We inspect and repair offshore structures and build much of our own field equipment. Our work-class ROVs (remotely operated vehicles) have to stay in place beside monopiles, jacket legs and hulls while they work in current and waves. Thrusters alone don't hold them steady enough. We need a magnetic anchor that the ROV carries in one arm, sets on the steel, hangs on, and takes off again by itself.

No electric or hydraulic line can be spared for the tool, and it must keep its hold if the vehicle loses power. The vehicle can pull with about 10 kN, and its wrist can turn a fitting. It sways while it hangs on, and the anchor must tolerate that. If the anchor is torn off the steel, it must be fit for the next dive.

The anchor works flooded in seawater and is rinsed on deck. Our crews service it with hand tools. Our jaws close on 20 mm round bar, and our handles and small tools share one bolted flange. We want to fit other tools to the anchor on that pattern. It is not for lifting.

| Item | Target or limit |
|---|---|
| Quantity | 60 a year |
| Build cost | US$4,000 each at most |
| Hold, square to 30 mm mild steel | 3,200 kgf |
| Surfaces | flat, and tubes of 600 mm diameter and up |
| Torn off at full hold | no lasting bend |
| Wrist torque for release | 80 N m at most |
| Vehicle sway fore and aft, taken up at the grip | at least 10° each way |
| Size, at any setting | 400 x 460 x 400 mm |
| Mass in air | 32 kg at most |
| Jaws | 20 mm round bar |
| Handle and tool flange (ISO 13628-8 practice) | 70 mm across, 8 mm thick, M6 on a 56 mm circle |

**Design reasoning**

## What the hold does to everything above it

3,200 kgf is 3,200 x 9.81 = 31.4 kN. The vehicle pulls with only 10 kN, so a steady pull square to flat steel can't tear the anchor off. A snatch can, and then the whole 31.4 kN passes through grip, joints, frame and hinges. The magnets let go at that load, which caps it. Along the steel, 10 kN takes a friction of 10 / 31.4 = 0.32, which wet steel may not give: slip has to be tested, and the side load asked of the buyer.

x runs along the grip bar, y along the magnets and z up from the steel.

## Choosing the layout

| Question | Option | At the brief's limits | Result |
|---|---|---|---|
| Source of hold | Electromagnet | needs a supply and drops off without it | out |
| | Switchable permanent magnet | a second, moving set of magnets, with bearings in seawater | out on cost |
| | Fixed permanent magnets, jacked off | no supply | chosen |
| Fit on a 600 mm tube | One rigid core, 162 mm wide | edge gap 300 - √(300² - 81²) = 11 mm | out |
| | Two hinged cores, 81 mm wide each | edge gap 300 - √(300² - 40.5²) = 2.7 mm | chosen |
| Release | Eccentric | 80 N m / 14.9 kN = 5.4 mm throw, 11 mm stroke; the tube needs 23.4 | out |
| | Screw | 41 mm of travel | chosen |
| Grip mounting | Rigid posts | 0° of the 10° asked | out |
| | Rubber alone | 15.7 kN / 702 mm² = 22 MPa | out |
| | Rubber with a wire rope inside | rope breaks at 36 kN | chosen |

## Getting 3,200 kgf from two cores

Each core has three 15 mm and two 8 mm poles, 254 mm long, with four rows of magnets between them. Like magnetic poles face each other across each inner plate. At 1.6 T the face pulls 1.6² x 0.061 x 0.254 / (2 x 4π x 10⁻⁷) = 15.8 kN. A 15 mm pole then takes 0.62 T from the magnets on each side. N42 has a remanence of about 1.3 T, which leaves room for leakage.

The poles are 430, which is magnetic, and bare where they touch. Housing and frame are 316, so they don't short the field. Three 6 mm pins at each end hang the thick poles on the end blocks, so their pull goes to the hinges and not through resin or roof. Tie rods and resin hold the thin ones.

## Hinges that follow the tube

The pivots are 250 mm apart and 45 mm above the pole faces. On a 600 mm tube the tilt is asin(125 / 345) = 21.2°; the stops allow 21.5°.

Each of the four hinges carries 31.4 / 4 = 7.85 kN. The 8 mm hinge plate has 5 mm of steel above its hole: 7,850 / (2 x 5 x 8) = 98 MPa of shear. At 6 mm it would be 131, above the 118 at which 316 yields in shear. In the 9.95 mm pin, 7,850 N acts 5 mm from the frame's face, on a section modulus of 96.7 mm³. That is 406 MPa, so the pin is strain-hardened bar with a yield of 600.

## Peeling the magnets off with 80 N m

The screw stands 155 mm from the middle, beyond the modules' ends, and peels them about their far ends. Its thrust is 31.4 x 140 / 295 = 14.9 kN.

M20 x 2.5 locks itself. The thread takes 14.9 x (0.40 + 0.15 x 10.6) = 30 N m when greased, and the foot about 12. With friction at 0.25, as when the grease has washed out, the total is about 65 N m. The full 80 N m puts 84 MPa of shear in the thread's core, against 118.

The crown of a 600 mm tube stands 23.4 mm above the line of the pole faces, so the foot retracts 24.5 mm. It runs out 16.5 mm past them. A ball joint lets the sole stand still while the screw turns.

## A grip that sways but doesn't come off

Two flex joints stand 250 mm apart on one line, so the grip nods freely about x and is stiffer in roll. Each has a rubber sleeve round an 8 mm wire rope. The rope sees 15.7 kN and has 2 mm of slack, so the rubber takes the first movement. If the rubber tears, the rope still holds.

The joints give no end moment, so bar and web are a simple beam: 31,400 x 250 / 4 = 1.96 x 10⁶ N mm. A notch in the web's lower edge leaves 40 mm of web under the bar at mid-span. With an 18 mm web, I is 3.04 x 10⁵ mm⁴ and the bar's top, 30.6 mm from the neutral axis, sees 198 MPa. 316 bar yields at 205. A 12 mm web would see about 260 at the notch's root.

## Sixty a year: cut, fold, turn, weld

The cost aim rules out dies and castings. Plate, bar and sheet of a few stock sizes do the work.

| Pieces | Material | Process | What it asks of the shape |
|---|---|---|---|
| Tool plate, hinge plates, end blocks | stainless steel 316 | laser cut, drilled | flat outlines |
| Housing, side rails | stainless steel 316 | laser cut, bent; rails also milled | one thickness, open sections |
| Cross members | stainless steel 316 | plasma cut, milled | profile through the thickness |
| Poles | stainless steel 430 | sawn, drilled, ground | plain bars |
| Joint and grip flanges, rope sockets, screw, hub, ball stud, foot, pivot pins | stainless steel 316 | turned | round, few chuckings |
| Flange nut, ball seat | phosphor bronze | turned | runs against stainless |
| Posts, top bar, web | stainless steel 316 | sawn; web also milled | welded, painted orange |
| Ring | stainless steel 316 | bent rod | open hoop, closed by the hub |
| Sleeves | EPDM rubber | cut from hose | plain tube |
| Covers | acetal plate | sawn, milled, drilled | flat block with one wide step |

Magnets, resin, swaged rope balls, acetal washers and A4 fasteners are bought. There are no motors, electric cables or hoses; the wire ropes are the only lines.

## Building it with the magnets last

1. Weld the frame to the tool plate on dowels and ream the pivot holes in line.
2. Bolt on the nut, run the screw and foot in from below, and fit the ring.
3. Bond the flex joints in a jig, bolt them on, then fit the grip.
4. Hang the hinge plates on their pins.
5. Stack each core on its tie rods, bolt and pin it into its housing, and pour the resin. Once this has set, screw on the cover.
6. Offer the modules up from below. Four screws hold each one and release it for service.

## Check against the brief

| Target | Verdict |
|---|---|
| 60 a year | Met: no dies or moulds |
| Cost | Not costed: quotes for all pieces and work must be added up against US$4,000 before release. Served by fixed magnets, stock plate and bar, and repeated pieces |
| 3,200 kgf | To be tested: 2 x 15.8 = 31.6 kN calculated, hardly any margin, and 430 is near saturation at 1.6 T; if it falls short, the poles need more face |
| Flat and 600 mm tubes | Flat: met, as the level modules clear the frame by 35 - 34 = 1 mm. 600 mm tube: to be tested, since the stops allow 21.5° against 21.2°, and an error of 0.3 mm in their height moves them by 0.3 / 43.5 = 0.4°, so the cross members' notches must be cut higher. The hold on a tube is lower and unrated, and must be measured against the vehicle's 10 kN |
| No lasting bend | To be tested: grip section at 198 of 205 MPa before the web is opened for the jaws, with local yield at the notch root; frame notches estimated at 210 MPa before they are cut higher, where plate yields at 220; the mouths of the pivot holes may bed in slightly; both need a finer stress calculation first, and more steel where it shows yield |
| 80 N m | Met by calculation: 42 greased, 65 washed out |
| Sway 10° | Angle met: 15°, at 25 N m. Fatigue of the rubber and its bonds isn't worked out and needs a cycling test |
| Size | Met, within 400 x 460 x 400 mm: 348 x 412 mm with the ring turned square to the bar, and 361 high with the foot run out and tilted, or 376 with the covers on and the modules tilted |
| 32 kg | Met: the pieces add up to 29.3 kg with the covers on and 27.3 without; the first unit is weighed |
| 20 mm bar | Not met: the bar is 20 mm, but an 18 mm web runs under it, so the jaws can't close right round the bar. Before release the web must open under the bar at mid-span to let them in, and stops on the grip must then keep the bar from rolling in them, as the web does now; the jaws' width and depth, which the brief doesn't give, set the size of the opening and the stops; the opening weakens the grip, so bar and web have to be worked out afresh, probably in a stronger and dearer steel |
| Flange pattern | Met: flanges 70 mm across and 8 mm thick, M6 on 56 mm; grip on the full pattern, plate on six of its eight holes, with four spare places |

Some weak spots stay open. 430 rusts in seawater, so the poles are rinsed and dried after every dive; seawater trials must show how fast they pit. The flex joints have no hard stop, and bending far past 15° harms the rubber, so they need one unless the buyer can rule out such sway. Held out toward a wall, the anchor sags by an estimated 9° in water, which the wrist must make up; the buyer has yet to say whether it can.

One risk I don't accept: the magnets are never off, so on deck a hand can be crushed between bare poles and any steel nearby. Each module therefore has a 30 mm acetal cover on two M6 screws, which comes off only for the dive. A 5 mm gap, open along both sides, lets rinse water and air reach the poles. The screws go in from below, and while a cover is taken off or put back the bare poles can still crush a hand. The anchor then lies on its side on wood, away from all loose steel; the covers come off last before the dive and go back on first after it.

From below, the cover keeps steel 29.5 mm away. North and south poles alternate about every 20 mm, and in a long row of them the pull would fall to 15,800 x e^(-π x 29.5 / 10) = 1.5 N. Five poles are a short row and leak farther, so pull tests must confirm the thickness before release. The sides are less well guarded: steel there can come within 46 - 40.5 = 5.5 mm of a thin pole, and sheet under 4.5 mm thick can slip into the gap, so the covers must become wider and get bars across their open sides, and the tests must take in both.

The model doesn't have the opening in the web yet, nor the stops on the grip, the higher notches or the wider, barred covers.

design.py (build123d, millimetres) builds the pieces and their assembly, and ends with product, the parts list, where each made piece names the folder of its shop programs. Its other words: bodies: what moves as one, the first standing still; joins: how the copies of a body hold; joints: a tree, each at 0 in the pose drawn; holds_by: the pair that keeps a setting, or hand, or load; stops: copies that meet at the end of a range; springs: their two ends; cables: drawn only; order: each copy with the way it comes from, and how far; show: about six seconds of the product at work; stands: false if it is held, hung or bolted down; slack: loose by nature, but captive; flexes: a piece that bends as the hinge; carries: the load of its use; yearly: how many are made in a year; spec: the ratings, loads, sizes and flows of such a product; turn: leaves its place by turning; drives: what moves each axis; tools: tool points with their payload. Part 1 of 2:

FILE: design.py
"""Subsea magnetic anchor for a work-class ROV: two hinged permanent-magnet modules under a tool plate
a grip bar on two flex joints, and a screw that jacks the modules off the steel.
X runs along the grip bar, Y along the modules, and the deck covers stand on Z = 0. Heights count from the pole faces, which lie at POLE_Z."""
import math

from build123d import *


# Magnet module
MODULE_PITCH = 250
MODULE_L = 280
MODULE_H = 34
MODULE_W = 92  # at the working face; the sides lean outward from there
MODULE_LEAN = 5
MODULE_R = 5
POLE_PROUD = 0.5  # the poles touch the steel, the housing and the resin do not
HOUSING_T, END_BLOCK_T = 2.5, 12  # a folded channel with a block welded into each end
POCKET_L = MODULE_L - 2 * END_BLOCK_T
CORE_BOLT_Y = 65
CORE_BOLT_D = 10
CORE_BOLT_L, CORE_BOLT_HOLE = 20, 11
CORE_TAP_DEPTH, CORE_DRILL_DEPTH = 18, 21
# Three pins at each end hang the thick poles on the end block, so that neither roof nor resin carries the pull.
# Each sees 3 kN at most, and holds over 6. The poles keep 4.3 of wall beside the holes and 5.1 or more above, where the pins bear.
CORE_PIN_D, CORE_PIN_L, CORE_PIN_Z = 6, 24, 21.5  # the hinge plate covers them and keeps them in
CORE_PIN_HOLE, CORE_PIN_DEPTH = 6.4, 12  # in the poles; the resin fills the play

# Core: five poles and four rows of magnets, like poles facing across each inner pole.
# 61 x 254 mm of pole face at 1.6 T pulls 15.8 kN, the 1,600 kgf of one module.
# The poles must be a magnetic grade and bare at the face: they are rinsed in fresh water and dried after each dive.
POLE_L = 254
CENTRE_POLE_H = MODULE_H - HOUSING_T  # the M10 bolts draw it up against the roof
INNER_POLE_H, OUTER_POLE_H = 29.8, 24.8  # ground from flat bar
INNER_POLE_T, OUTER_POLE_T = 15, 8
MAGNET_L, MAGNET_H, MAGNET_T = 50, 20, 5
MAGNETS_IN_ROW, MAGNET_PITCH = 5, 50.5
TIE_D, TIE_L, TIE_HOLE = 5, 83, 5.5  # one tie rod through each set of magnets guides them while the core is stacked
TIE_Z = 14.5  # leaves 4 of resin between the magnets and the sea
TIE_YS = [(k - (MAGNETS_IN_ROW - 1) / 2) * MAGNET_PITCH for k in range(MAGNETS_IN_ROW)]
INNER_POLE_X = INNER_POLE_T + MAGNET_T
OUTER_POLE_X = INNER_POLE_X + INNER_POLE_T / 2 + MAGNET_T + OUTER_POLE_T / 2
MAGNET_XS = [side * (INNER_POLE_X / 2 + row * INNER_POLE_X) for side in (-1, 1) for row in (0, 1)]
CORE_PIN_XS = [-INNER_POLE_X, 0, INNER_POLE_X]
CORE_W = 2 * OUTER_POLE_X + OUTER_POLE_T

# Module hinges. Each carries 7.85 kN at break-away, and the near pair as much at every release:
# 98 MPa of shear above the eye, and 400 MPa of bending at most in the pin, whose bar yields at 600.
PIVOT_Z = 45  # leaves 5 of the cross member under the pin, as much as the eye has above it
HINGE_T = 8
HINGE_HOLE_PITCH, HINGE_HOLE_Z, HINGE_HOLE = 62.5, 21, 8.5
LOBE_R, EYE_R = 9, 10
FLANK_ANGLE, SHOULDER_ANGLE, WAIST_R = 55, 27, 10
ARCH_R = 75
HINGE_SCREW_D, HINGE_SCREW_L = 8, 16
PIVOT_D, PIVOT_PLAY = 10, 0.05  # reamed in the hinge plate and in the cross member, and greased
PIVOT_THREAD_D, PIVOT_THREAD_L = 6, 13  # its nut is tightened against the pin's shoulder and clamps nothing else
PIVOT_RELIEF_D, PIVOT_RELIEF_L = 4.6, 1.5
PIVOT_CHIP_ROOM = 3.6  # the depth drilled for the hexagon socket
THRUST_WASHER = (10.2, 18, 0.5)  # bore, outside, thickness
END_FLOAT = 0.5  # on each side of a hinge plate and behind the cross member; takes up the frame's weld shrinkage
HINGE_GAP = THRUST_WASHER[2] + END_FLOAT
TILT = 21.5  # a 600 mm tube asks for 21.2 degrees

# Deck covers: the magnets are never off, so these keep steel away from the poles and come off only for the dive
COVER_T, COVER_L = 30, MODULE_L + 2 * HINGE_T
COVER_GAP = 5  # over the whole core, open along both sides for rinse water and air
COVER_SCREW_D, COVER_SCREW_L, COVER_HOLE = 6, 25, 6.6
COVER_SEAT, COVER_BORE_D = 15, 11  # the plastic above the screw's head, and the counterbore that hides the head
COVER_TAP_DEPTH, COVER_DRILL_DEPTH = 12, 15
COVER_SCREW_X = 10  # between two core pins
COVER_HOLES = [(end * COVER_SCREW_X, -end * (MODULE_L - END_BLOCK_T) / 2) for end in (1, -1)]
POLE_Z = COVER_T - POLE_PROUD  # the pole faces' height over the floor, with the covers on

# Tool plate and under-frame
PLATE_W, PLATE_T, PLATE_TOP = 320, 10, 85.5
PLATE_Z = PLATE_TOP - PLATE_T
CORNER_R = 20
FRAME_L = MODULE_L - 2 * HINGE_GAP
FRAME_H, FRAME_MID_H = 40.5, 31  # the frame stays 1 clear of the level modules, so that they always lie flat
CROSS_T = 15  # flush with the window
WELD_BEVEL = 4  # on the cross member's outer top edge, under the nose; the weld fills it and is dressed flush
CROSS_L = PLATE_W - 2 * CORNER_R  # the frame is welded from four pieces, which meet where its corners end
RAIL_T = 8  # each rail carries one module's pull from the flex joint to the cross members
NOTCH_X, NOTCH_ANGLE, NOTCH_R = 76.5, 50, 6
TAP_RELIEF_W, TAP_RELIEF_H, TAP_RELIEF_R = 12, 5, 4.5  # under the inner bolt of each nut seat
FRAME_DOWEL_D, FRAME_DOWEL_L, FRAME_DOWEL_X = 5, 10, 60
DOWEL_PLAY, DOWEL_ROOM = 0.2, 0.5  # a dowel is shut in between two blind holes: a push fit (m6 in H7) in one, free in the other
WINDOW_W, WINDOW_L, WINDOW_R, WINDOW_BLEND = 180, FRAME_L - 2 * CROSS_T, 20, 3
SCREW_Y = 155
SCREW_HOLE = 25
TOOL_PATTERN_Y = 80
DRAIN_D = 4  # floods and drains each flex joint
JOURNAL_L = HINGE_T + HINGE_GAP + CROSS_T + 2 * END_FLOAT  # of the pivot pin

# ROV handle flange to ISO 13628-8 practice: 70 across, M6 on a 56 circle
FLANGE_D, FLANGE_T, FLANGE_CHAMFER = 70, 8, 0.5
BOLT_CIRCLE, FLANGE_BOLT_D, FLANGE_HOLE = 56, 6, 6.6
FLANGE_ANGLES = list(range(0, 360, 45))
PLATE_ANGLES = [a for a in FLANGE_ANGLES if a % 180]
GRIP_BOLT_L, BASE_BOLT_L = 30, 20

# Flex joint: a rubber sleeve of 90 Shore A gives in every direction, and a wire rope inside it takes the pull: 15.7 kN at break-away,
# of the 36 at which it breaks. The rubber alone takes the first 2 of pull and 4 of push, and so 1.4 degrees of roll; it shears in sway and yaw.
# There is no metal stop: a side load lays the grip over until the ropes take it in tension, and bending far past NOD harms only the rubber.
FLEX_H = 74
FLEX_GAP = FLEX_H - 2 * FLANGE_T
RUBBER_D = 42
RUBBER_BORE = 29.5  # stretched over the rope sockets and the flanges' spigots and bonded to them
RUBBER_SQUEEZE = 0.3  # at each end
SPIGOT_D, SPIGOT_H = 30, 4  # of the flange; the rope socket's head goes on at this diameter
ROPE_SOCKET_THREAD, ROPE_SOCKET_PITCH = 24, 1.5
ROPE_SOCKET_Z, ROPE_SOCKET_TOP = 0.5, 19  # its two ends, from the flange's outer face
ROPE_SOCKET_R = 1.5  # leads the sleeve on
ROPE_SOCKET_RELIEF_D, ROPE_SOCKET_RELIEF_L = 22, 2.5
ROPE_SOCKET_SLOT_W, ROPE_SOCKET_SLOT_H = 5, 2.5  # two crossed slots in its threaded end take a face key
ROPE_SOCKET_THROAT, ROPE_SOCKET_FLARE = 13.5, 20  # the ball's shank swings in it before the rope bends
ROPE_D = 8
ROPE_BALL_D, ROPE_BALL_PLAY, ROPE_BALL_Z = 17.5, 1, 9
ROPE_BALL_BACK = 7  # from the ball's centre to its flat
ROPE_SLACK = 1  # at rest each ball lies so far off its seat
ROPE_SHANK_D, ROPE_SHANK_L = 11.5, 14  # from the ball's centre
ROPE_L = FLEX_H - 2 * (ROPE_BALL_Z - ROPE_BALL_BACK)
NOD = 15  # the working range of the pair about X, reached with 25 N m; held out toward a wall, the anchor stays within it

# Grip: 20 mm bar for manipulator jaws
BAR_D = 20
GRIP_H = 175.5
POST_SEAT, POST_PLAY = 4, 0.2
WEB_T = 18
WEB_H = 55
WEB_SADDLE = 3  # the bar and the posts lie so deep in the web's edges
WEB_NOTCH, WEB_NOTCH_R = 20, 8
WEB_ROOT_R = 12

# Release screw, M20 right-hand: it locks itself. The 15 kN that peel the modules off take 42 N m when it is greased (30 in the thread,
# 12 in the foot) and about 65 when the grease has washed out.
SCREW_D = 20
SCREW_PITCH = 2.5
SCREW_L, THREAD_CHAMFER = 99, 1.5
RETRACT = 24.5  # the crown of a 600 mm tube asks for 23.4, and the foot would meet the cross member at 25.5
COLLAR_D, COLLAR_H, NUT_RECESS = 24, 5, 6  # wound back, the collar lands on the floor of a recess under the nut
SCREW_RELIEF_D, SCREW_RELIEF_L = 16.5, 5
HUB_THREAD_L, HUB_TAP_DEPTH = 17, 21
DOG_D, HUB_DEPTH = 16.5, 25  # the hub is screwed down on the screw's plain end, so that releasing only tightens it
NUT_D, NUT_T, NUT_BOSS_D, NUT_H, NUT_R = 75, 7, 35, 30, 1.5
NUT_BOLT_D, NUT_HOLE, NUT_BOLT_L, NUT_SHORT_BOLT_L = 8, 8.5, 30, 16
NUT_THROUGH_ANGLES = [180, 225, 315, 0]
NUT_TAPPED_ANGLE = 90  # this bolt stands over the cross member, so it is short and goes into a thread
HUB_D, HUB_H, HUB_R = 30, 31, 2
CROSS_SCREW_D, CROSS_SCREW_Z = 8, 10
CROSS_SCREW_L, CROSS_HOLE, CROSS_HOLE_DEPTH = 10, 8.2, 4.6  # it bottoms in a blind hole and keeps the hub from unscrewing
RING_D, RING_ROD, RING_Z = 128, 12, 79
RING_PLAY = 0.2

# Swivel foot
FOOT_D, FOOT_RIM, FOOT_H, FOOT_TOP_D = 80, 10, 19, 37
BALL_D, BALL_Z, NECK_D = 23, 15, 18
HEX_AF, HEX_CORNER_D, HEX_Z, HEX_H = 24, 27.5, 25.5, 7.5
STUD_D, STUD_PITCH, STUD_L = 12, 1.75, 20
STUD_RELIEF_D, STUD_RELIEF_L = 9.4, 3.5
STUD_TAP_DEPTH, STUD_DRILL_DEPTH = 24, 29
SOCKET_D, SOCKET_FLOOR, RIM_D = 23.2, 2.5, 25.5
SEAT_H, SEAT_HOLE, SEAT_PRESS = 5, 4, 0.06
SEAT_BEARING_D, SEAT_RIM_D = 13, 21  # the ball bears near the axis only, which keeps its drag low
SWIVEL = 15

LEAD_IN = 0.5
EDGE_BREAK = 0.3

# Standard parts. Socket screws: head diameter, head height, key
CAP_HEAD = {6: (10, 6, 5), 8: (13, 8, 6), 10: (16, 10, 8)}
BUTTON_HEAD = {8: (14, 4.4, 5)}
BUTTON_SOCKET = 0.6  # its depth, as a share of the head's height
NUT = {6: (10, 5.2), 8: (13, 6.8)}
THIN_NUT = {5: (8, 2.5)}
LOCK_RING_H = 1.8
WASHER = {6: (6.4, 12, 1.6), 10: (10.5, 20, 2)}
LARGE_WASHER = {6: (6.4, 18, 1.6)}
TAP_DRILL = {5: 4.2, 6: 5, 8: 6.8, 10: 8.5, 12: 10.2, 20: 17.5}

# Heights that follow
GRIP_Z = PLATE_TOP + FLEX_H
BAR_Z = GRIP_Z + GRIP_H - BAR_D / 2
POST_Z = GRIP_Z + FLANGE_T - POST_SEAT
FLEX_Z = PLATE_TOP + FLEX_H / 2
SCREW_Z = HEX_Z + HEX_H
HUB_Z = SCREW_Z + SCREW_L
JACK = HUB_Z - PLATE_TOP - NUT_H  # down, until the hub meets the nut
COLLAR_TOP = PLATE_TOP + NUT_RECESS - RETRACT - SCREW_Z  # from the screw's lower end
STOP_DROP = PIVOT_Z - MODULE_H
RAIL_OUT, RAIL_DROP = (PLATE_W - MODULE_PITCH) / 2, PIVOT_Z - (PLATE_Z - FRAME_H)  # the rail's lower edge, from the pivot
DROOP = math.degrees(math.asin(STOP_DROP / math.hypot(RAIL_OUT, RAIL_DROP)) - math.atan2(RAIL_DROP, RAIL_OUT))

UP = (Align.CENTER, Align.CENTER, Align.MIN)
DOWN = (Align.CENTER, Align.CENTER, Align.MAX)


def polar(radius, angle, x=0, y=0):
    return x + radius * math.cos(math.radians(angle)), y + radius * math.sin(math.radians(angle))


def bolt_circle(angles, x=0, y=0):
    return [polar(BOLT_CIRCLE / 2, a, x, y) for a in angles]


def tan(angle):
    return math.tan(math.radians(angle))


def corners(sketch, *points):
    """The vertices of a sketch that lie nearest to these points."""
    return [sketch.vertices().sort_by_distance((*p, 0))[0] for p in points]


def rims(part, diameter):
    """The circular edges of this diameter."""
    return part.edges().filter_by(GeomType.CIRCLE).filter_by(lambda e: abs(2 * e.radius - diameter) < 0.001)


def drilled(diameter, depth):
    """The room that a twist drill leaves below Z = 0."""
    with BuildPart() as hole:
        with BuildSketch(Plane.XZ):
            Polygon((0, 0), (0, -depth - diameter / 2 / tan(59)), (diameter / 2, -depth), (diameter / 2, 0), align=None)
        revolve(axis=Axis.Z)
    return hole.part


def tapped(diameter, thread_depth, drill_depth):
    """The room of a blind tapped hole below Z = 0."""
    with BuildPart() as hole:
        add(drilled(TAP_DRILL[diameter], drill_depth))
        Cylinder(diameter / 2, thread_depth, align=DOWN)
    return hole.part


# ---------------------------------------------------------------- magnet modules

def module_section(inset):
    """The module's outline across, so far inside its sides and top, and down to the resin's face."""
    half = lambda z: MODULE_W / 2 + z * tan(MODULE_LEAN) - inset / math.cos(math.radians(MODULE_LEAN))
    low, high = POLE_PROUD, MODULE_H - inset
    with BuildSketch(Plane.XZ) as section:
        Polygon((-half(low), low), (half(low), low), (half(high), high), (-half(high), high), align=None)
        fillet(section.vertices().group_by(Axis.Y)[-1], MODULE_R - inset)
    return section.sketch


def make_housing():
    """Non-magnetic channel, open toward the steel; its sides close in like a dovetail round the resin."""
    rim = MODULE_W / 2 + POLE_PROUD * tan(MODULE_LEAN)
    with BuildPart() as housing:
        extrude(module_section(0), amount=MODULE_L / 2, both=True)
        extrude(module_section(HOUSING_T), amount=MODULE_L / 2, both=True, mode=Mode.SUBTRACT)
        with BuildSketch(Plane.XZ):
            Polygon((-rim, POLE_PROUD), (rim, POLE_PROUD), (0, POLE_PROUD + rim * tan(MODULE_LEAN)), align=None)
        extrude(amount=MODULE_L / 2, both=True, mode=Mode.SUBTRACT)
        with Locations((0, -CORE_BOLT_Y, MODULE_H), (0, CORE_BOLT_Y, MODULE_H)):
            Hole(CORE_BOLT_HOLE / 2)
    return housing.part


def make_end_block():
    """Takes the pull from the core pins to the hinge screws. Y is up, and the outer face lies toward +Z."""
    with BuildPart() as block:
        extrude(Plane.XZ.to_local_coords(module_section(HOUSING_T)), amount=END_BLOCK_T / 2, both=True)
        with Locations((-HINGE_HOLE_PITCH / 2, HINGE_HOLE_Z), (HINGE_HOLE_PITCH / 2, HINGE_HOLE_Z)):
            Hole(HINGE_SCREW_D / 2)
        with Locations(*[(x, CORE_PIN_Z) for x in CORE_PIN_XS]):
            Hole(CORE_PIN_D / 2)
        chamfer(rims(block, CORE_PIN_D).group_by(Axis.Z)[-1], EDGE_BREAK)
        with Locations((COVER_SCREW_X, POLE_PROUD, 0)):
            add(tapped(COVER_SCREW_D, COVER_TAP_DEPTH, COVER_DRILL_DEPTH), rotation=(90, 0, 0), mode=Mode.SUBTRACT)
    return block.part


def pole_bar(thickness, height, hole):
    """The tie rods come in from -X."""
    with BuildPart() as pole:
        Box(thickness, POLE_L, height, align=UP)
        with Locations(Plane.YZ), Locations(*[(y, TIE_Z) for y in TIE_YS]):
            Hole(hole / 2)
        if hole == TIE_HOLE:
            chamfer(rims(pole, hole).group_by(Axis.X)[0], LEAD_IN)
    return pole.part


def thick_pole(height):
    with BuildPart() as pole:
        add(pole_bar(INNER_POLE_T, height, TIE_HOLE))
        for end in (-1, 1):
            with Locations((0, end * POLE_L / 2, CORE_PIN_Z)):
                add(drilled(CORE_PIN_HOLE, CORE_PIN_DEPTH), rotation=(-end * 90, 0, 0), mode=Mode.SUBTRACT)
    return pole.part


def make_inner_pole():
    return thick_pole(INNER_POLE_H)


def make_centre_pole():
    """The two M10 bolts hold the core in place by this pole while it is pinned and potted."""
    with BuildPart() as pole:
        add(thick_pole(CENTRE_POLE_H))
        with Locations((0, -CORE_BOLT_Y, CENTRE_POLE_H), (0, CORE_BOLT_Y, CENTRE_POLE_H)):
            add(tapped(CORE_BOLT_D, CORE_TAP_DEPTH, CORE_DRILL_DEPTH), mode=Mode.SUBTRACT)
    return pole.part


def make_outer_pole():
    return pole_bar(OUTER_POLE_T, OUTER_POLE_H, TIE_HOLE)


def make_tapped_pole():
    return pole_bar(OUTER_POLE_T, OUTER_POLE_H, TIE_D)


def make_magnet():
    """Magnetised through its thickness."""
    with BuildPart() as magnet:
        Box(MAGNET_T, MAGNET_L, MAGNET_H)
        with Locations(Plane.YZ):
            Hole(TIE_HOLE / 2)
    return magnet.part


def make_potting():
    """Resin that fills the housing round the core and seals the magnets from the sea."""
    flats, nut_height = THIN_NUT[TIE_D]
    with BuildPart() as resin:
        extrude(module_section(HOUSING_T), amount=POCKET_L / 2, both=True)
        Box(INNER_POLE_T, POLE_L, CENTRE_POLE_H, align=UP, mode=Mode.SUBTRACT)
        with Locations((-INNER_POLE_X, 0), (INNER_POLE_X, 0)):
            Box(INNER_POLE_T, POLE_L, INNER_POLE_H, align=UP, mode=Mode.SUBTRACT)
        with Locations((-OUTER_POLE_X, 0), (OUTER_POLE_X, 0)):
            Box(OUTER_POLE_T, POLE_L, OUTER_POLE_H, align=UP, mode=Mode.SUBTRACT)
        with Locations(*[(x, y, TIE_Z) for x in MAGNET_XS for y in TIE_YS]):
            Box(MAGNET_T, MAGNET_L, MAGNET_H, mode=Mode.SUBTRACT)
        with BuildSketch(Plane.YZ.offset(CORE_W / 2)):
            with Locations(*[(y, TIE_Z) for y in TIE_YS]):
                Circle(0.6 * flats)
        extrude(amount=nut_height, mode=Mode.SUBTRACT)
        with BuildSketch(Plane.XZ):
            with Locations(*[(x, CORE_PIN_Z) for x in CORE_PIN_XS]):
                Circle(CORE_PIN_D / 2)
        extrude(amount=POCKET_L / 2, both=True, mode=Mode.SUBTRACT)
    return resin.part


def make_cover():
    """Guards the poles on deck. Z = 0 is the face that bolts to the end blocks."""
    with BuildPart() as cover:
        Box(MODULE_W, COVER_L, COVER_T, align=DOWN)
        Box(2 * MODULE_W, POCKET_L, COVER_GAP, align=DOWN, mode=Mode.SUBTRACT)
        with Locations(*COVER_HOLES):
            Hole(COVER_HOLE / 2)
        with Locations(*[(x, y, -COVER_T) for x, y in COVER_HOLES]):
            Cylinder(COVER_BORE_D / 2, COVER_T - COVER_SEAT, align=UP, mode=Mode.SUBTRACT)
    return cover.part


# ---------------------------------------------------------------- hinges

def make_hinge_plate():
    """Three lobes; the origin lies between the two lower holes."""
    half, rise = HINGE_HOLE_PITCH / 2, PIVOT_Z - HINGE_HOLE_Z
    arch_angle = math.degrees(math.asin(half / (ARCH_R + LOBE_R)))
    flank = polar(EYE_R, 90 - FLANK_ANGLE, 0, rise)
    shoulder = polar(LOBE_R, 90 - SHOULDER_ANGLE, half, 0)
    run = (flank[1] - shoulder[1] - (shoulder[0] - flank[0]) * tan(SHOULDER_ANGLE)) / (tan(FLANK_ANGLE) - tan(SHOULDER_ANGLE))
    waist = (flank[0] + run, flank[1] - run * tan(FLANK_ANGLE))
    heel = polar(LOBE_R, 270 - arch_angle, half, 0)
    left = lambda p: (-p[0], p[1])
    with BuildPart() as plate:
        with BuildSketch() as outline:
            with BuildLine():
                ThreePointArc(left(flank), (0, rise + EYE_R), flank)
                Polyline(flank, waist, shoulder)
                ThreePointArc(shoulder, (half + LOBE_R, 0), heel)
                RadiusArc(heel, left(heel), -ARCH_R)
                ThreePointArc(left(heel), (-half - LOBE_R, 0), left(shoulder))
                Polyline(left(shoulder), left(waist), left(flank))
            make_face()
            fillet(corners(outline, waist, left(waist)), WAIST_R)
        extrude(amount=HINGE_T / 2, both=True)
        with Locations((-half, 0), (half, 0)):
            Hole(HINGE_HOLE / 2)
        with Locations((0, rise)):
            Hole(PIVOT_D / 2)
        chamfer(rims(plate, PIVOT_D).sort_by(Axis.Z)[-1], LEAD_IN)
    return plate.part


def button_dome(d):
    """The arc of an ISO 7380 head's half section, from the rim to the crown."""
    across, high, key = BUTTON_HEAD[d]
    with BuildLine() as dome:
        RadiusArc((across / 2, 0.15 * high), (0.6 * key, high), -d)
    return dome.edge()


def button_head(d):
    """The head of an ISO 7380 screw, standing on Z = 0."""
    across, high, key = BUTTON_HEAD[d]
    dome = button_dome(d)
    with BuildPart() as head:
        with BuildSketch(Plane.XZ):
            with BuildLine():
                add(dome)
                Polyline(dome @ 1, (0, high), (0, 0), (across / 2, 0), dome @ 0)
            make_face()
        revolve(axis=Axis.Z)
        with BuildSketch(Plane.XY.offset(high)):
            RegularPolygon(key / 2, 6, major_radius=False)
        extrude(amount=-BUTTON_SOCKET * high, mode=Mode.SUBTRACT)
    return head.part


def make_pivot_pin():
    """A solid shoulder pin with the hinge screws' head, from strain-hardened 316 bar as for class 80 screws. Its journal is longer than what it passes through."""
    across, high, key = BUTTON_HEAD[HINGE_SCREW_D]
    with BuildPart() as pin:
        Cylinder((PIVOT_D - PIVOT_PLAY) / 2, JOURNAL_L, align=DOWN)
        chamfer(pin.edges().sort_by(Axis.Z)[0], EDGE_BREAK)
        with Locations((0, 0, -JOURNAL_L)):
            Cylinder(PIVOT_RELIEF_D / 2, PIVOT_RELIEF_L, align=DOWN)
        with Locations((0, 0, -JOURNAL_L - PIVOT_RELIEF_L)):
            Cylinder(PIVOT_THREAD_D / 2, PIVOT_THREAD_L - PIVOT_RELIEF_L, align=DOWN)
        chamfer(pin.edges().sort_by(Axis.Z)[0], 2 * LEAD_IN)
        add(button_head(HINGE_SCREW_D))
        with Locations((0, 0, high)):
            add(drilled(key, PIVOT_CHIP_ROOM), mode=Mode.SUBTRACT)
    return pin.part


# ---------------------------------------------------------------- frame

TOOL_HOLES = [p for x in (-MODULE_PITCH / 2, MODULE_PITCH / 2) for y in (-TOOL_PATTERN_Y, 0, TOOL_PATTERN_Y) for p in bolt_circle(PLATE_ANGLES, x, y)]
SEAT_THROUGH_HOLES = [(x, end * y) for end in (1, -1) for x, y in bolt_circle(NUT_THROUGH_ANGLES, 0, -SCREW_Y)]
SEAT_TAPPED_HOLES = [(x, end * y) for end in (1, -1) for x, y in bolt_circle([NUT_TAPPED_ANGLE], 0, -SCREW_Y)]
FRAME_DOWELS = [(x, end * (FRAME_L - CROSS_T) / 2) for end in (-1, 1) for x in (-FRAME_DOWEL_X, FRAME_DOWEL_X)]
FRAME_DOWEL_DEPTH = FRAME_DOWEL_L / 2 + DOWEL_ROOM
DRAINS = [(-MODULE_PITCH / 2, 0), (MODULE_PITCH / 2, 0)]


def make_tool_plate():
    """A nut seat on each nose, and three six-hole M6 patterns on each side."""
    corner_x, corner_y = PLATE_W / 2 - CORNER_R, FRAME_L / 2 - CORNER_R
    reach = math.hypot(corner_x, SCREW_Y - corner_y)
    slope = math.degrees(math.atan2(SCREW_Y - corner_y, corner_x) + math.asin((NUT_D / 2 - CORNER_R) / reach))
    tip = SCREW_Y + NUT_D / 2 / math.cos(math.radians(slope))
    side = tip - PLATE_W / 2 * tan(slope)
    with BuildSketch() as window:
        RectangleRounded(WINDOW_W, WINDOW_L, WINDOW_R)
        with Locations((0, -SCREW_Y), (0, SCREW_Y)):
            Circle(NUT_D / 2, mode=Mode.SUBTRACT)
        fillet(corners(window, *[(x * NUT_D / 2, y * WINDOW_L / 2) for x in (-1, 1) for y in (-1, 1)]), WINDOW_BLEND)
    with BuildPart() as plate:
        with BuildSketch() as outline:
            Polygon((0, -tip), (PLATE_W / 2, -side), (PLATE_W / 2, side), (0, tip), (-PLATE_W / 2, side), (-PLATE_W / 2, -side), align=None)
            fillet(corners(outline, *[(x * PLATE_W / 2, y * side) for x in (-1, 1) for y in (-1, 1)]), CORNER_R)
            fillet(corners(outline, (0, -tip), (0, tip)), NUT_D / 2)
            add(window.sketch, mode=Mode.SUBTRACT)
        extrude(amount=PLATE_T)
        for places, diameter in (([(0, -SCREW_Y), (0, SCREW_Y)], SCREW_HOLE), (SEAT_THROUGH_HOLES, NUT_HOLE), (SEAT_TAPPED_HOLES, NUT_BOLT_D), (TOOL_HOLES, FLANGE_BOLT_D), (DRAINS, DRAIN_D)):
            with Locations(*places):
                Hole(diameter / 2)
        with Locations(*FRAME_DOWELS):
            add(drilled(FRAME_DOWEL_D, FRAME_DOWEL_DEPTH), rotation=(180, 0, 0), mode=Mode.SUBTRACT)
    return plate.part


def make_cross_member():
    """Its top edge lies on Y = 0, and its outer face toward +Z. On the smallest tube the sloping notches stop the modules by their roofs' inner edges;
    round the pivots they leave the roofs the same room as the rails do."""
    pivot = (MODULE_PITCH / 2, PIVOT_Z - PLATE_Z)
    roof_edge = (MODULE_W / 2 + MODULE_H * tan(MODULE_LEAN) - MODULE_R * tan(45 + MODULE_LEAN / 2), STOP_DROP + MODULE_R)  # its centre, inward and down from the pivot
    slope = TILT - math.degrees(math.acos((RAIL_DROP + MODULE_R) / math.hypot(*roof_edge)) - math.atan2(*roof_edge))
    slope_foot = pivot[1] - RAIL_DROP / math.cos(math.radians(slope))
    toe = (pivot[0] - (-FRAME_H - slope_foot) / tan(slope), -FRAME_H)
    peak = (NOTCH_X, slope_foot + (pivot[0] - NOTCH_X) * tan(slope))
    heel = (NOTCH_X - (peak[1] + FRAME_MID_H) / tan(NOTCH_ANGLE), -FRAME_MID_H)
    right = [heel, peak, toe, (CROSS_L / 2, -FRAME_H), (CROSS_L / 2, 0)]
    with BuildPart() as member:
        with BuildSketch() as outline:
            Polygon(*right, *[(-x, y) for x, y in reversed(right)], align=None)
            fillet(corners(outline, *[(side * x, y) for side in (-1, 1) for x, y in (heel, peak)]), NOTCH_R)
            RectangleRounded(TAP_RELIEF_W, 2 * TAP_RELIEF_H, TAP_RELIEF_R, mode=Mode.SUBTRACT)
        extrude(amount=CROSS_T / 2, both=True)
        with BuildSketch(Plane.YZ):
            Polygon((0, CROSS_T / 2), (-WELD_BEVEL, CROSS_T / 2), (0, CROSS_T / 2 - WELD_BEVEL), align=None)
        extrude(amount=CROSS_L / 2, both=True, mode=Mode.SUBTRACT)
        with Locations(pivot, (-pivot[0], pivot[1])):
            Hole(PIVOT_D / 2)
        chamfer(rims(member, PIVOT_D).group_by(Axis.Z)[-1], EDGE_BREAK)
        with Locations((-FRAME_DOWEL_X, 0), (FRAME_DOWEL_X, 0)):
            add(drilled(FRAME_DOWEL_D + DOWEL_PLAY, FRAME_DOWEL_DEPTH), rotation=(-90, 0, 0), mode=Mode.SUBTRACT)
    return member.part


def make_side_rail():
    """A strip with both ends bent round the frame's corners; its outer face lies on Z = 0."""
    with BuildPart() as rail:
        with BuildSketch(Plane.XZ):
            with Locations((0, 2 * CORNER_R)):
                RectangleRounded(FRAME_L, 4 * CORNER_R, CORNER_R)
                RectangleRounded(FRAME_L - 2 * RAIL_T, 4 * CORNER_R - 2 * RAIL_T, CORNER_R - RAIL_T, mode=Mode.SUBTRACT)
            Rectangle(2 * FRAME_L, 2 * CORNER_R, mode=Mode.INTERSECT)
        extrude(amount=FRAME_H / 2, both=True)
    return rail.part


# ---------------------------------------------------------------- flex joints

def handle_flange():
    with BuildPart() as flange:
        Cylinder(FLANGE_D / 2, FLANGE_T, align=UP)
        chamfer(rims(flange, FLANGE_D), FLANGE_CHAMFER)
        with Locations(*bolt_circle(FLANGE_ANGLES)):
            Hole(FLANGE_HOLE / 2)
    return flange.part


def make_joint_flange():
    """Z = 0 is the face that bolts to the plate or the grip; the spigot on the other is tapped for the rope socket."""
    with BuildPart() as flange:
        add(handle_flange())
        Cylinder(SPIGOT_D / 2, FLANGE_T + SPIGOT_H, align=UP)
        chamfer(rims(flange, SPIGOT_D).sort_by(Axis.Z)[-1], LEAD_IN)
        Hole(ROPE_SOCKET_THREAD / 2)
    return flange.part


ROPE_SEAT_R = (ROPE_BALL_D + ROPE_BALL_PLAY) / 2
ROPE_THROAT_Z = ROPE_BALL_Z + ROPE_SLACK + math.sqrt(ROPE_BALL_D ** 2 - ROPE_SOCKET_THROAT ** 2) / 2
ROPE_SEAT_Z = ROPE_THROAT_Z - math.sqrt(ROPE_SEAT_R ** 2 - ROPE_SOCKET_THROAT ** 2 / 4)
ROPE_SOCKET_MOUTH = ROPE_SOCKET_THROAT + 2 * (ROPE_SOCKET_TOP - ROPE_THROAT_Z) * tan(ROPE_SOCKET_FLARE)


def make_rope_socket():
    """A cup for the rope's ball, screwed into the flange up to its head; it has the flange's origin."""
    shoulder = FLANGE_T + SPIGOT_H
    with BuildPart() as socket:
        with Locations((0, 0, ROPE_SOCKET_Z)):
            Cylinder(ROPE_SOCKET_THREAD / 2, shoulder - ROPE_SOCKET_RELIEF_L - ROPE_SOCKET_Z, align=UP)
        chamfer(socket.edges().sort_by(Axis.Z)[0], 2 * LEAD_IN)
        with Locations((0, 0, shoulder)):
            Cylinder(ROPE_SOCKET_RELIEF_D / 2, ROPE_SOCKET_RELIEF_L, align=DOWN)
            Cylinder(SPIGOT_D / 2, ROPE_SOCKET_TOP - shoulder, align=UP)
        fillet(rims(socket, SPIGOT_D).sort_by(Axis.Z)[-1], ROPE_SOCKET_R)
        with BuildSketch(Plane.XZ):
            with BuildLine():
                Polyline((ROPE_SOCKET_THROAT / 2, ROPE_THROAT_Z), (ROPE_SOCKET_MOUTH / 2, ROPE_SOCKET_TOP), (0, ROPE_SOCKET_TOP), (0, 0), (ROPE_SEAT_R, 0), (ROPE_SEAT_R, ROPE_SEAT_Z))
                RadiusArc((ROPE_SEAT_R, ROPE_SEAT_Z), (ROPE_SOCKET_THROAT / 2, ROPE_THROAT_Z), -ROPE_SEAT_R)
            make_face()
        revolve(axis=Axis.Z, mode=Mode.SUBTRACT)
        with BuildSketch(Plane.XY.offset(ROPE_SOCKET_Z)):
            with PolarLocations(0, 2, angular_range=180):
                Rectangle(SPIGOT_D, ROPE_SOCKET_SLOT_W)
        extrude(amount=ROPE_SOCKET_SLOT_H, mode=Mode.SUBTRACT)
    return socket.part


def make_rope_ball():
    """Ball and shank as swaged on the rope; the origin is the centre of the ball."""
    with BuildPart() as ball:
        Sphere(ROPE_BALL_D / 2)
        Cylinder(ROPE_SHANK_D / 2, ROPE_SHANK_L, align=UP)
        split(bisect_by=Plane.XY.offset(-ROPE_BALL_BACK))
        Hole(ROPE_D / 2)
    return ball.part


def make_rubber_sleeve():
    """Bonded on the two rope sockets and to the flanges' spigots and faces, between which it is pressed: it springs the grip upright and cushions it."""
    with BuildPart() as sleeve:
        Cylinder(RUBBER_D / 2, FLEX_GAP + 2 * RUBBER_SQUEEZE)
        Hole(RUBBER_BORE / 2)
    return sleeve.part


# ---------------------------------------------------------------- grip

def make_grip_flange():
    with BuildPart() as flange:
        add(handle_flange())
        with Locations((0, 0, FLANGE_T)):
            Cylinder((BAR_D + POST_PLAY) / 2, POST_SEAT, align=DOWN, mode=Mode.SUBTRACT)
        chamfer(rims(flange, BAR_D + POST_PLAY).sort_by(Axis.Z)[-1], EDGE_BREAK)
    return flange.part


POST_L = BAR_Z - POST_Z


def make_post():
    """The long side of its mitre lies toward +X."""
    with BuildPart() as post:
        Cylinder(BAR_D / 2, POST_L + BAR_D, align=UP)
        split(bisect_by=Plane((0, 0, POST_L), z_dir=(-1, 0, 1)), keep=Keep.BOTTOM)
    return post.part


def make_top_bar():
    with BuildPart() as bar:
        Cylinder(BAR_D / 2, MODULE_PITCH + 2 * BAR_D, rotation=(0, 90, 0))
        for end in (-1, 1):
            split(bisect_by=Plane((end * MODULE_PITCH / 2, 0, 0), z_dir=(end, 0, -1)), keep=Keep.BOTTOM)
    return bar.part


WEB_L = MODULE_PITCH - BAR_D + 2 * WEB_SADDLE


def make_web():
    """Carries the pull to the posts as one beam with the top bar, and keeps the bar from rolling in the jaws. Its saddles centre it on bar and posts."""
    half, top = WEB_L / 2, WEB_H + WEB_SADDLE
    left, root, right = (-WEB_NOTCH, 0), (0, WEB_NOTCH), (WEB_NOTCH, 0)
    with BuildPart() as web:
        with BuildSketch() as outline:
            Polygon((-half, 0), left, root, right, (half, 0), (half, top), (-half, top), align=None)
            fillet(corners(outline, left, right), WEB_NOTCH_R)
            fillet(corners(outline, root), WEB_ROOT_R)
        extrude(amount=WEB_T / 2, both=True)
        with Locations((0, WEB_H + BAR_D / 2)):
            Cylinder(BAR_D / 2, MODULE_PITCH, rotation=(0, 90, 0), mode=Mode.SUBTRACT)
        with Locations((-MODULE_PITCH / 2, top / 2), (MODULE_PITCH / 2, top / 2)):
            Cylinder(BAR_D / 2, top, rotation=(90, 0, 0), mode=Mode.SUBTRACT)
    return web.part


# ---------------------------------------------------------------- release unit

def make_flange_nut():
    with BuildPart() as nut:
        Cylinder(NUT_D / 2, NUT_T, align=UP)
        Cylinder(NUT_BOSS_D / 2, NUT_H, align=UP)
        fillet([*rims(nut, NUT_BOSS_D), rims(nut, NUT_D).sort_by(Axis.Z)[-1]], NUT_R)
        chamfer(rims(nut, NUT_D).sort_by(Axis.Z)[0], FLANGE_CHAMFER)
        Hole(SCREW_D / 2)
        Cylinder(SCREW_HOLE / 2, NUT_RECESS, align=UP, mode=Mode.SUBTRACT)
        chamfer(rims(nut, SCREW_HOLE).sort_by(Axis.Z)[0], LEAD_IN)
        with Locations(*bolt_circle([*NUT_THROUGH_ANGLES, NUT_TAPPED_ANGLE])):
            Hole(NUT_HOLE / 2)
    return nut.part


def make_release_screw():
    """Plain up to the stop collar, and threaded from there into the hub."""
    thread_start = COLLAR_TOP + SCREW_RELIEF_L
    with BuildPart() as screw:
        with Locations((0, 0, thread_start)):
            Cylinder(SCREW_D / 2, SCREW_L + HUB_THREAD_L - thread_start, align=UP)
        chamfer(screw.edges().sort_by(Axis.Z)[-1], (SCREW_D - DOG_D) / 2)
        Cylinder(SCREW_D / 2, COLLAR_TOP, align=UP)
        chamfer(screw.edges().sort_by(Axis.Z)[0], LEAD_IN)
        with Locations((0, 0, COLLAR_TOP)):
            Cylinder(COLLAR_D / 2, COLLAR_H, align=DOWN)
            Cylinder(SCREW_RELIEF_D / 2, SCREW_RELIEF_L, align=UP)
        chamfer(rims(screw, COLLAR_D), EDGE_BREAK)
        with Locations((0, 0, SCREW_L + HUB_THREAD_L)):
            Cylinder(DOG_D / 2, HUB_DEPTH - HUB_THREAD_L, align=UP)
        chamfer(screw.edges().sort_by(Axis.Z)[-1], LEAD_IN)
        with Locations((0, -SCREW_D / 2, SCREW_L + CROSS_SCREW_Z)):
            add(drilled(CROSS_HOLE, CROSS_HOLE_DEPTH), rotation=(90, 0, 0), mode=Mode.SUBTRACT)
        add(tapped(STUD_D, STUD_TAP_DEPTH, STUD_DRILL_DEPTH), rotation=(180, 0, 0), mode=Mode.SUBTRACT)
    return screw.part


def make_hub():
    with BuildPart() as hub:
        Cylinder(HUB_D / 2, HUB_H, align=UP)
        fillet(rims(hub, HUB_D).sort_by(Axis.Z)[-1], HUB_R)
        chamfer(rims(hub, HUB_D).sort_by(Axis.Z)[0], LEAD_IN)
        Cylinder(TAP_DRILL[SCREW_D] / 2, HUB_DEPTH, align=UP, mode=Mode.SUBTRACT)
        Cylinder(SCREW_D / 2, HUB_TAP_DEPTH, align=UP, mode=Mode.SUBTRACT)
        with BuildSketch(Plane.XZ):
            with Locations((0, CROSS_SCREW_Z)):
                Circle(CROSS_SCREW_D / 2)
        extrude(amount=HUB_D / 2, mode=Mode.SUBTRACT)
    return hub.part


RING_R = (RING_D - RING_ROD) / 2


def make_ring():
    """Rolled rod, its two ends coped to the hub."""
    with BuildPart() as ring:
        Torus(RING_R, RING_ROD / 2, rotation=(0, 0, -90))
        with Locations(Plane.XZ):
            Cylinder((HUB_D + RING_PLAY) / 2, RING_D, align=UP, mode=Mode.SUBTRACT)
    return ring.part


NECK_Z = math.sqrt(BALL_D ** 2 - NECK_D ** 2) / 2


def make_ball_stud():
    """The origin is the centre of the ball."""
    low, high = HEX_Z - BALL_Z, SCREW_Z - BALL_Z
    bevel = (HEX_CORNER_D - HEX_AF) / 2
    with BuildPart() as stud:
        with BuildSketch(Plane.XZ):
            with BuildLine():
                ThreePointArc((0, -BALL_D / 2), (BALL_D / 2, 0), (NECK_D / 2, NECK_Z))
                Polyline((NECK_D / 2, NECK_Z), (NECK_D / 2, low), (HEX_CORNER_D / 2, low),
                         (HEX_CORNER_D / 2, high - bevel * tan(30)), (HEX_AF / 2 - EDGE_BREAK, high),
                         (STUD_RELIEF_D / 2, high), (STUD_RELIEF_D / 2, high + STUD_RELIEF_L), (STUD_D / 2, high + STUD_RELIEF_L),
                         (STUD_D / 2, high + STUD_L - THREAD_CHAMFER), (STUD_D / 2 - THREAD_CHAMFER, high + STUD_L), (0, high + STUD_L), (0, -BALL_D / 2))
            make_face()
        revolve(axis=Axis.Z)
        with BuildSketch():
            RegularPolygon(HEX_AF / 2, 6, major_radius=False, rotation=30)
        extrude(amount=high + STUD_L, both=True, mode=Mode.INTERSECT)
    return stud.part


def foot_pad():
    """The foot's outside."""
    with BuildPart() as pad:
        with BuildSketch(Plane.XZ):
            Polygon((0, 0), (FOOT_D / 2, 0), (FOOT_D / 2, FOOT_RIM), (FOOT_TOP_D / 2, FOOT_H), (0, FOOT_H), align=None)
        revolve(axis=Axis.Z)
        chamfer(rims(pad, FOOT_D).sort_by(Axis.Z)[0], LEAD_IN)
    return pad.part


def make_foot():
    """The socket's rim is rolled over the ball."""
    with BuildPart() as foot:
        add(foot_pad())
        with Locations((0, 0, BALL_Z)):
            Cylinder(SOCKET_D / 2, BALL_Z - SOCKET_FLOOR, align=DOWN, mode=Mode.SUBTRACT)
            Sphere(SOCKET_D / 2, arc_size1=0, align=UP, mode=Mode.SUBTRACT)
    return foot.part


def foot_blank():
    """The foot as turned: a straight socket, and a standing rim that holds the metal of the lip."""
    lip = math.pi * (FOOT_H - BALL_Z) ** 3 / 3
    with BuildPart() as blank:
        add(foot_pad())
        Cylinder(RIM_D / 2, FOOT_H + round(4 * lip / math.pi / (RIM_D ** 2 - SOCKET_D ** 2), 1), align=UP)
        with Locations((0, 0, SOCKET_FLOOR)):
            Cylinder(SOCKET_D / 2, FOOT_H, align=UP, mode=Mode.SUBTRACT)
    return blank.part


SEAT_BALL_Z = BALL_Z - SOCKET_FLOOR
SEAT_BEARING_Z = SEAT_BALL_Z - math.sqrt(BALL_D ** 2 - SEAT_BEARING_D ** 2) / 2


def make_ball_seat():
    """Shallow bronze cup that takes the screw's thrust; a cone outside it stays clear of the ball, and its middle hole holds grease."""
    with BuildPart() as seat:
        Cylinder((SOCKET_D + SEAT_PRESS) / 2, SEAT_H, align=UP)
        chamfer(seat.edges().sort_by(Axis.Z)[0], LEAD_IN)
        Hole(SEAT_HOLE / 2)
        with Locations((0, 0, SEAT_BEARING_Z)):
            Cone(SEAT_BEARING_D / 2, SEAT_RIM_D / 2, SEAT_H - SEAT_BEARING_Z, align=UP, mode=Mode.SUBTRACT)
        with BuildSketch(Plane.XZ):
            with BuildLine():
                Polyline((SEAT_BEARING_D / 2, SEAT_BEARING_Z), (0, SEAT_BEARING_Z), (0, SEAT_BALL_Z - BALL_D / 2))
                RadiusArc((0, SEAT_BALL_Z - BALL_D / 2), (SEAT_BEARING_D / 2, SEAT_BEARING_Z), -BALL_D / 2)
            make_face()
        revolve(axis=Axis.Z, mode=Mode.SUBTRACT)
    return seat.part


# ---------------------------------------------------------------- standard parts, all A4 stainless; headed screws and nuts in class 80

def socket_screw(d, length, head, key, top, socket):
    """head: the (radius, z) corners of its half section, from the shank to the axis."""
    with BuildPart() as screw:
        with BuildSketch(Plane.XZ):
            Polygon((0, -length), (0.42 * d, -length), (d / 2, 0.08 * d - length), *head, align=None)
        revolve(axis=Axis.Z)
        with BuildSketch(Plane.XY.offset(top)):
            RegularPolygon(key / 2, 6, major_radius=False)
        extrude(amount=-socket, mode=Mode.SUBTRACT)
    return screw.part


def make_cap_screw(d, length):
    across, high, key = CAP_HEAD[d]
    head = [(d / 2, 0), (across / 2, 0), (across / 2, 0.9 * high), (0.45 * across, high), (0, high)]
    return socket_screw(d, length, head, key, high, 0.55 * high)


def make_set_screw(d, length):
    return socket_screw(d, length, [(d / 2, 0), (0, 0)], d / 2, 0, d / 2)


def make_rod(d, length):
    with BuildPart() as rod:
        Cylinder(d / 2, length, align=DOWN)
        chamfer(rod.edges().sort_by(Axis.Z)[0], 0.08 * d)
    return rod.part


def make_button_screw(d, length):
    with BuildPart() as screw:
        add(make_rod(d, length))
        add(button_head(d))
    return screw.part


def make_nut(d, sizes=NUT, lock_ring=0):
    flats, high = sizes[d]
    with BuildPart() as nut:
        with BuildSketch(Plane.XZ):
            Polygon((d / 2, 0), (0.49 * flats, 0), (0.6 * flats, 0.15 * high), (0.6 * flats, 0.85 * high), (0.49 * flats, high), (d / 2, high), align=None)
        revolve(axis=Axis.Z)
        with BuildSketch():
            RegularPolygon(flats / 2, 6, major_radius=False)
        extrude(amount=high, mode=Mode.INTERSECT)
        if lock_ring:
            with Locations((0, 0, high)):
                Cone(0.47 * flats, 0.4 * flats, lock_ring, align=UP)
            Hole(d / 2)
    return nut.part


def make_washer(bore, outside, thickness):
    with BuildPart() as washer:
        Cylinder(outside / 2, thickness, align=UP)
        Hole(bore / 2)
    return washer.part


def make_dowel(d, length):
    with BuildPart() as dowel:
        Cylinder(d / 2, length, align=UP)
        chamfer(rims(dowel, d), d / 10)
    return dowel.part


# ---------------------------------------------------------------- places

SIDES = (-1, 1)
MODULES = [Pos(side * MODULE_PITCH / 2, 0, POLE_Z) for side in SIDES]
ENDS = [Rot(0, 0, 0), Rot(0, 0, 180)]
OUTWARD = Rot(90, 0, 0)  # turns a piece's Z to the near end
PIVOTS = [module * end * Pos(0, -MODULE_L / 2 - HINGE_T - END_FLOAT, PIVOT_Z) * OUTWARD for module in MODULES for end in ENDS]
END_BLOCKS = [module * end * Pos(0, -(MODULE_L - END_BLOCK_T) / 2, 0) * OUTWARD for module in MODULES for end in ENDS]

TIES = [module * Pos(CORE_W / 2, y, TIE_Z) * Rot(0, 90, 0) for module in MODULES for y in TIE_YS]
HINGES = [module * end * Pos(0, -(MODULE_L + HINGE_T) / 2, HINGE_HOLE_Z) * OUTWARD for module in MODULES for end in ENDS]
CORE_BOLTS = [module * Pos(0, y, MODULE_H) for module in MODULES for y in (-CORE_BOLT_Y, CORE_BOLT_Y)]
FLEX_FOOT = [module * Pos(0, 0, PLATE_TOP) for module in MODULES]
FLEX_HEAD = [module * Pos(0, 0, GRIP_Z) * Rot(180, 0, 0) for module in MODULES]
FLEX_ENDS = FLEX_FOOT + FLEX_HEAD
ROPE_BALLS = [place * Pos(0, 0, ROPE_BALL_Z) for place in FLEX_ENDS]
FLEX_MIDDLE = [place * Pos(0, 0, FLEX_H / 2) for place in FLEX_FOOT]
BASE_BOLTS = [place * Pos(x, y, FLANGE_T) for place in FLEX_FOOT for x, y in bolt_circle(PLATE_ANGLES)]
GRIP_BOLTS = [module * Rot(0, 0, a) * Pos(BOLT_CIRCLE / 2, 0, GRIP_Z + FLANGE_T) for module in MODULES for a in FLANGE_ANGLES]
NOSE = Pos(0, -SCREW_Y, POLE_Z)
NUT_BOLTS = [NOSE * Pos(x, y, PLATE_TOP + NUT_T) for x, y in bolt_circle(NUT_THROUGH_ANGLES)]
FLIP = Rot(180, 0, 0)

if __name__ == "__main__":
    housing, end_block, potting, magnet = make_housing(), make_end_block(), make_potting(), make_magnet()
    centre_pole, inner_pole, outer_pole, tapped_pole = make_centre_pole(), make_inner_pole(), make_outer_pole(), make_tapped_pole()
    hinge_plate, pivot_pin, cross_member, side_rail = make_hinge_plate(), make_pivot_pin(), make_cross_member(), make_side_rail()
    joint_flange, rope_socket, rubber_sleeve = make_joint_flange(), make_rope_socket(), make_rubber_sleeve()
    rope_ball, grip_flange, post = make_rope_ball(), make_grip_flange(), make_post()
    tie_rod, tie_nut, hinge_screw = make_rod(TIE_D, TIE_L), make_nut(TIE_D, THIN_NUT), make_button_screw(HINGE_SCREW_D, HINGE_SCREW_L)
    core_bolt, nut_bolt = make_cap_screw(CORE_BOLT_D, CORE_BOLT_L), make_cap_screw(NUT_BOLT_D, NUT_BOLT_L)
    base_bolt, grip_bolt = make_cap_screw(FLANGE_BOLT_D, BASE_BOLT_L), make_cap_screw(FLANGE_BOLT_D, GRIP_BOLT_L)
    core_washer, flange_washer = make_washer(*WASHER[CORE_BOLT_D]), make_washer(*WASHER[FLANGE_BOLT_D])
    pivot_washer, thrust_washer = make_washer(*LARGE_WASHER[PIVOT_THREAD_D]), make_washer(*THRUST_WASHER)
    grip_nut, seat_nut, pivot_nut = make_nut(FLANGE_BOLT_D), make_nut(NUT_BOLT_D), make_nut(PIVOT_THREAD_D, lock_ring=LOCK_RING_H)
    frame_dowel, core_pin = make_dowel(FRAME_DOWEL_D, FRAME_DOWEL_L), make_dowel(CORE_PIN_D, CORE_PIN_L)
    cover, cover_screw = make_cover(), make_cap_screw(COVER_SCREW_D, COVER_SCREW_L)

    assembly = Compound(children=[
        Pos(0, 0, POLE_Z + PLATE_Z) * make_tool_plate(),  # Tool plate-1
        *[end * Pos(0, -(FRAME_L - CROSS_T) / 2, POLE_Z + PLATE_Z) * OUTWARD * cross_member for end in ENDS],  # Cross member
        *[end * Pos(-PLATE_W / 2, 0, POLE_Z + PLATE_Z - FRAME_H / 2) * Rot(0, 0, 90) * OUTWARD * side_rail for end in ENDS],  # Side rail
        *[Pos(x, y, POLE_Z + PLATE_Z - FRAME_DOWEL_L / 2) * frame_dowel for x, y in FRAME_DOWELS],  # Frame dowel

        *[place * housing for place in MODULES],  # Housing
        *[place * end_block for place in END_BLOCKS],  # End block
        *[place * centre_pole for place in MODULES],  # Centre pole
        *[place * Pos(side * INNER_POLE_X, 0, 0) * inner_pole for place in MODULES for side in SIDES],  # Inner pole
        *[place * Pos(OUTER_POLE_X, 0, 0) * outer_pole for place in MODULES],  # Outer pole
        *[place * Pos(-OUTER_POLE_X, 0, 0) * tapped_pole for place in MODULES],  # Tapped pole
        *[place * Pos(x, y, TIE_Z) * magnet for place in MODULES for x in sorted(MAGNET_XS) for y in TIE_YS],  # Magnet
        *[place * Pos(0, 0, THIN_NUT[TIE_D][1]) * tie_rod for place in TIES],  # Tie rod
        *[place * tie_nut for place in TIES],  # Tie nut
        *[place * Pos(x, CORE_PIN_Z, END_BLOCK_T / 2 - CORE_PIN_L) * core_pin for place in END_BLOCKS for x in CORE_PIN_XS],  # Core pin
        *[place * core_washer for place in CORE_BOLTS],  # Core washer
        *[place * Pos(0, 0, WASHER[CORE_BOLT_D][2]) * core_bolt for place in CORE_BOLTS],  # Core bolt
        *[place * potting for place in MODULES],  # Potting
        *[place * Pos(0, 0, POLE_PROUD) * cover for place in MODULES],  # Cover
        *[place * Pos(x, y, POLE_PROUD - COVER_SEAT) * FLIP * cover_screw for place in MODULES for x, y in COVER_HOLES],  # Cover screw

        *[place * hinge_plate for place in HINGES],  # Hinge plate
        *[place * Pos(side * HINGE_HOLE_PITCH / 2, 0, HINGE_T / 2) * hinge_screw for place in HINGES for side in SIDES],  # Hinge screw
        *[place * pivot_pin for place in PIVOTS],  # Pivot pin
        *[place * Pos(0, 0, -END_FLOAT - HINGE_T - HINGE_GAP) * thrust_washer for place in PIVOTS],  # Thrust washer
        *[place * Pos(0, 0, -JOURNAL_L) * FLIP * pivot_washer for place in PIVOTS],  # Pivot washer
        *[place * Pos(0, 0, -JOURNAL_L - LARGE_WASHER[PIVOT_THREAD_D][2]) * FLIP * pivot_nut for place in PIVOTS],  # Pivot nut

        *[place * joint_flange for place in FLEX_ENDS],  # Joint flange
        *[place * rope_socket for place in FLEX_ENDS],  # Rope socket
        *[place * rope_ball for place in ROPE_BALLS],  # Rope ball
        *[place * rubber_sleeve for place in FLEX_MIDDLE],  # Rubber sleeve
        *[place * flange_washer for place in BASE_BOLTS + GRIP_BOLTS],  # Flange washer
        *[place * Pos(0, 0, WASHER[FLANGE_BOLT_D][2]) * base_bolt for place in BASE_BOLTS],  # Base bolt
        *[place * Pos(0, 0, WASHER[FLANGE_BOLT_D][2]) * grip_bolt for place in GRIP_BOLTS],  # Grip bolt
        *[place * Pos(0, 0, -2 * FLANGE_T) * FLIP * flange_washer for place in GRIP_BOLTS],  # Flange washer
        *[place * Pos(0, 0, -2 * FLANGE_T - WASHER[FLANGE_BOLT_D][2]) * Rot(0, 0, 90) * FLIP * grip_nut for place in GRIP_BOLTS],  # Grip nut

        *[place * Pos(0, 0, GRIP_Z) * grip_flange for place in MODULES],  # Grip flange
        *[end * Pos(MODULE_PITCH / 2, 0, POLE_Z + POST_Z) * post for end in reversed(ENDS)],  # Post
        Pos(0, 0, POLE_Z + BAR_Z) * make_top_bar(),  # Top bar-1
        Pos(0, 0, POLE_Z + BAR_Z - BAR_D / 2 - WEB_H) * OUTWARD * make_web(),  # Web-1

        NOSE * Pos(0, 0, PLATE_TOP) * make_flange_nut(),  # Flange nut-1
        *[place * nut_bolt for place in NUT_BOLTS],  # Seat bolt
        *[place * Pos(0, 0, -NUT_T - PLATE_T) * FLIP * seat_nut for place in NUT_BOLTS],  # Seat nut
        Pos(*SEAT_TAPPED_HOLES[0], POLE_Z + PLATE_TOP + NUT_T) * make_cap_screw(NUT_BOLT_D, NUT_SHORT_BOLT_L),  # Short seat bolt-1
        NOSE * Pos(0, 0, SCREW_Z) * make_release_screw(),  # Release screw-1
        NOSE * Pos(0, 0, HUB_Z) * make_hub(),  # Hub-1
        NOSE * Pos(0, 0, HUB_Z + RING_Z) * OUTWARD * make_ring(),  # Ring-1
        NOSE * Pos(0, -HUB_D / 2, HUB_Z + CROSS_SCREW_Z) * OUTWARD * make_set_screw(CROSS_SCREW_D, CROSS_SCREW_L),  # Cross screw-1
        NOSE * Pos(0, 0, BALL_Z) * make_ball_stud(),  # Ball stud-1
        NOSE * Pos(0, 0, SOCKET_FLOOR) * make_ball_seat(),  # Ball seat-1
        NOSE * make_foot(),  # Foot-1
    ])


def copies(piece, first, last=None):
    return [f"{piece}-{n}" for n in range(first, (last or first) + 1)]


def made(folder, material="stainless steel 316", finish="stainless steel", **more):
    return {"folder": folder, "material": material, "finish": finish, **more}


def bought(name):
    return {"bought": name, "material": "stainless steel 316", "finish": "stainless steel"}


def thread(male, d, pitch, start, end):
    return {"male": male, "d": d, "pitch": pitch, "from": [0, 0, start], "to": [0, 0, end]}


def module_copies(n):
    """The copies of module n, 1 for the left and 2 for the right."""
    each = {"Housing": 1, "End block": 2, "Centre pole": 1, "Inner pole": 2, "Outer pole": 1, "Tapped pole": 1, "Magnet": len(MAGNET_XS) * MAGNETS_IN_ROW,
            "Tie rod": MAGNETS_IN_ROW, "Tie nut": MAGNETS_IN_ROW, "Core pin": 2 * len(CORE_PIN_XS), "Core washer": 2, "Core bolt": 2, "Potting": 1,
            "Cover": 1, "Cover screw": len(COVER_HOLES), "Hinge plate": 2, "Hinge screw": 4}
    return {piece: copies(piece, (n - 1) * count + 1, n * count) for piece, count in each.items()}


def put(names, way=None, travel=40):
    return {"put": names, "from": way, "travel": travel} if way else {"put": names}


ABOVE, BELOW, LEFT, RIGHT, NEAR, FAR = [0, 0, 1], [0, 0, -1], [-1, 0, 0], [1, 0, 0], [0, -1, 0], [0, 1, 0]
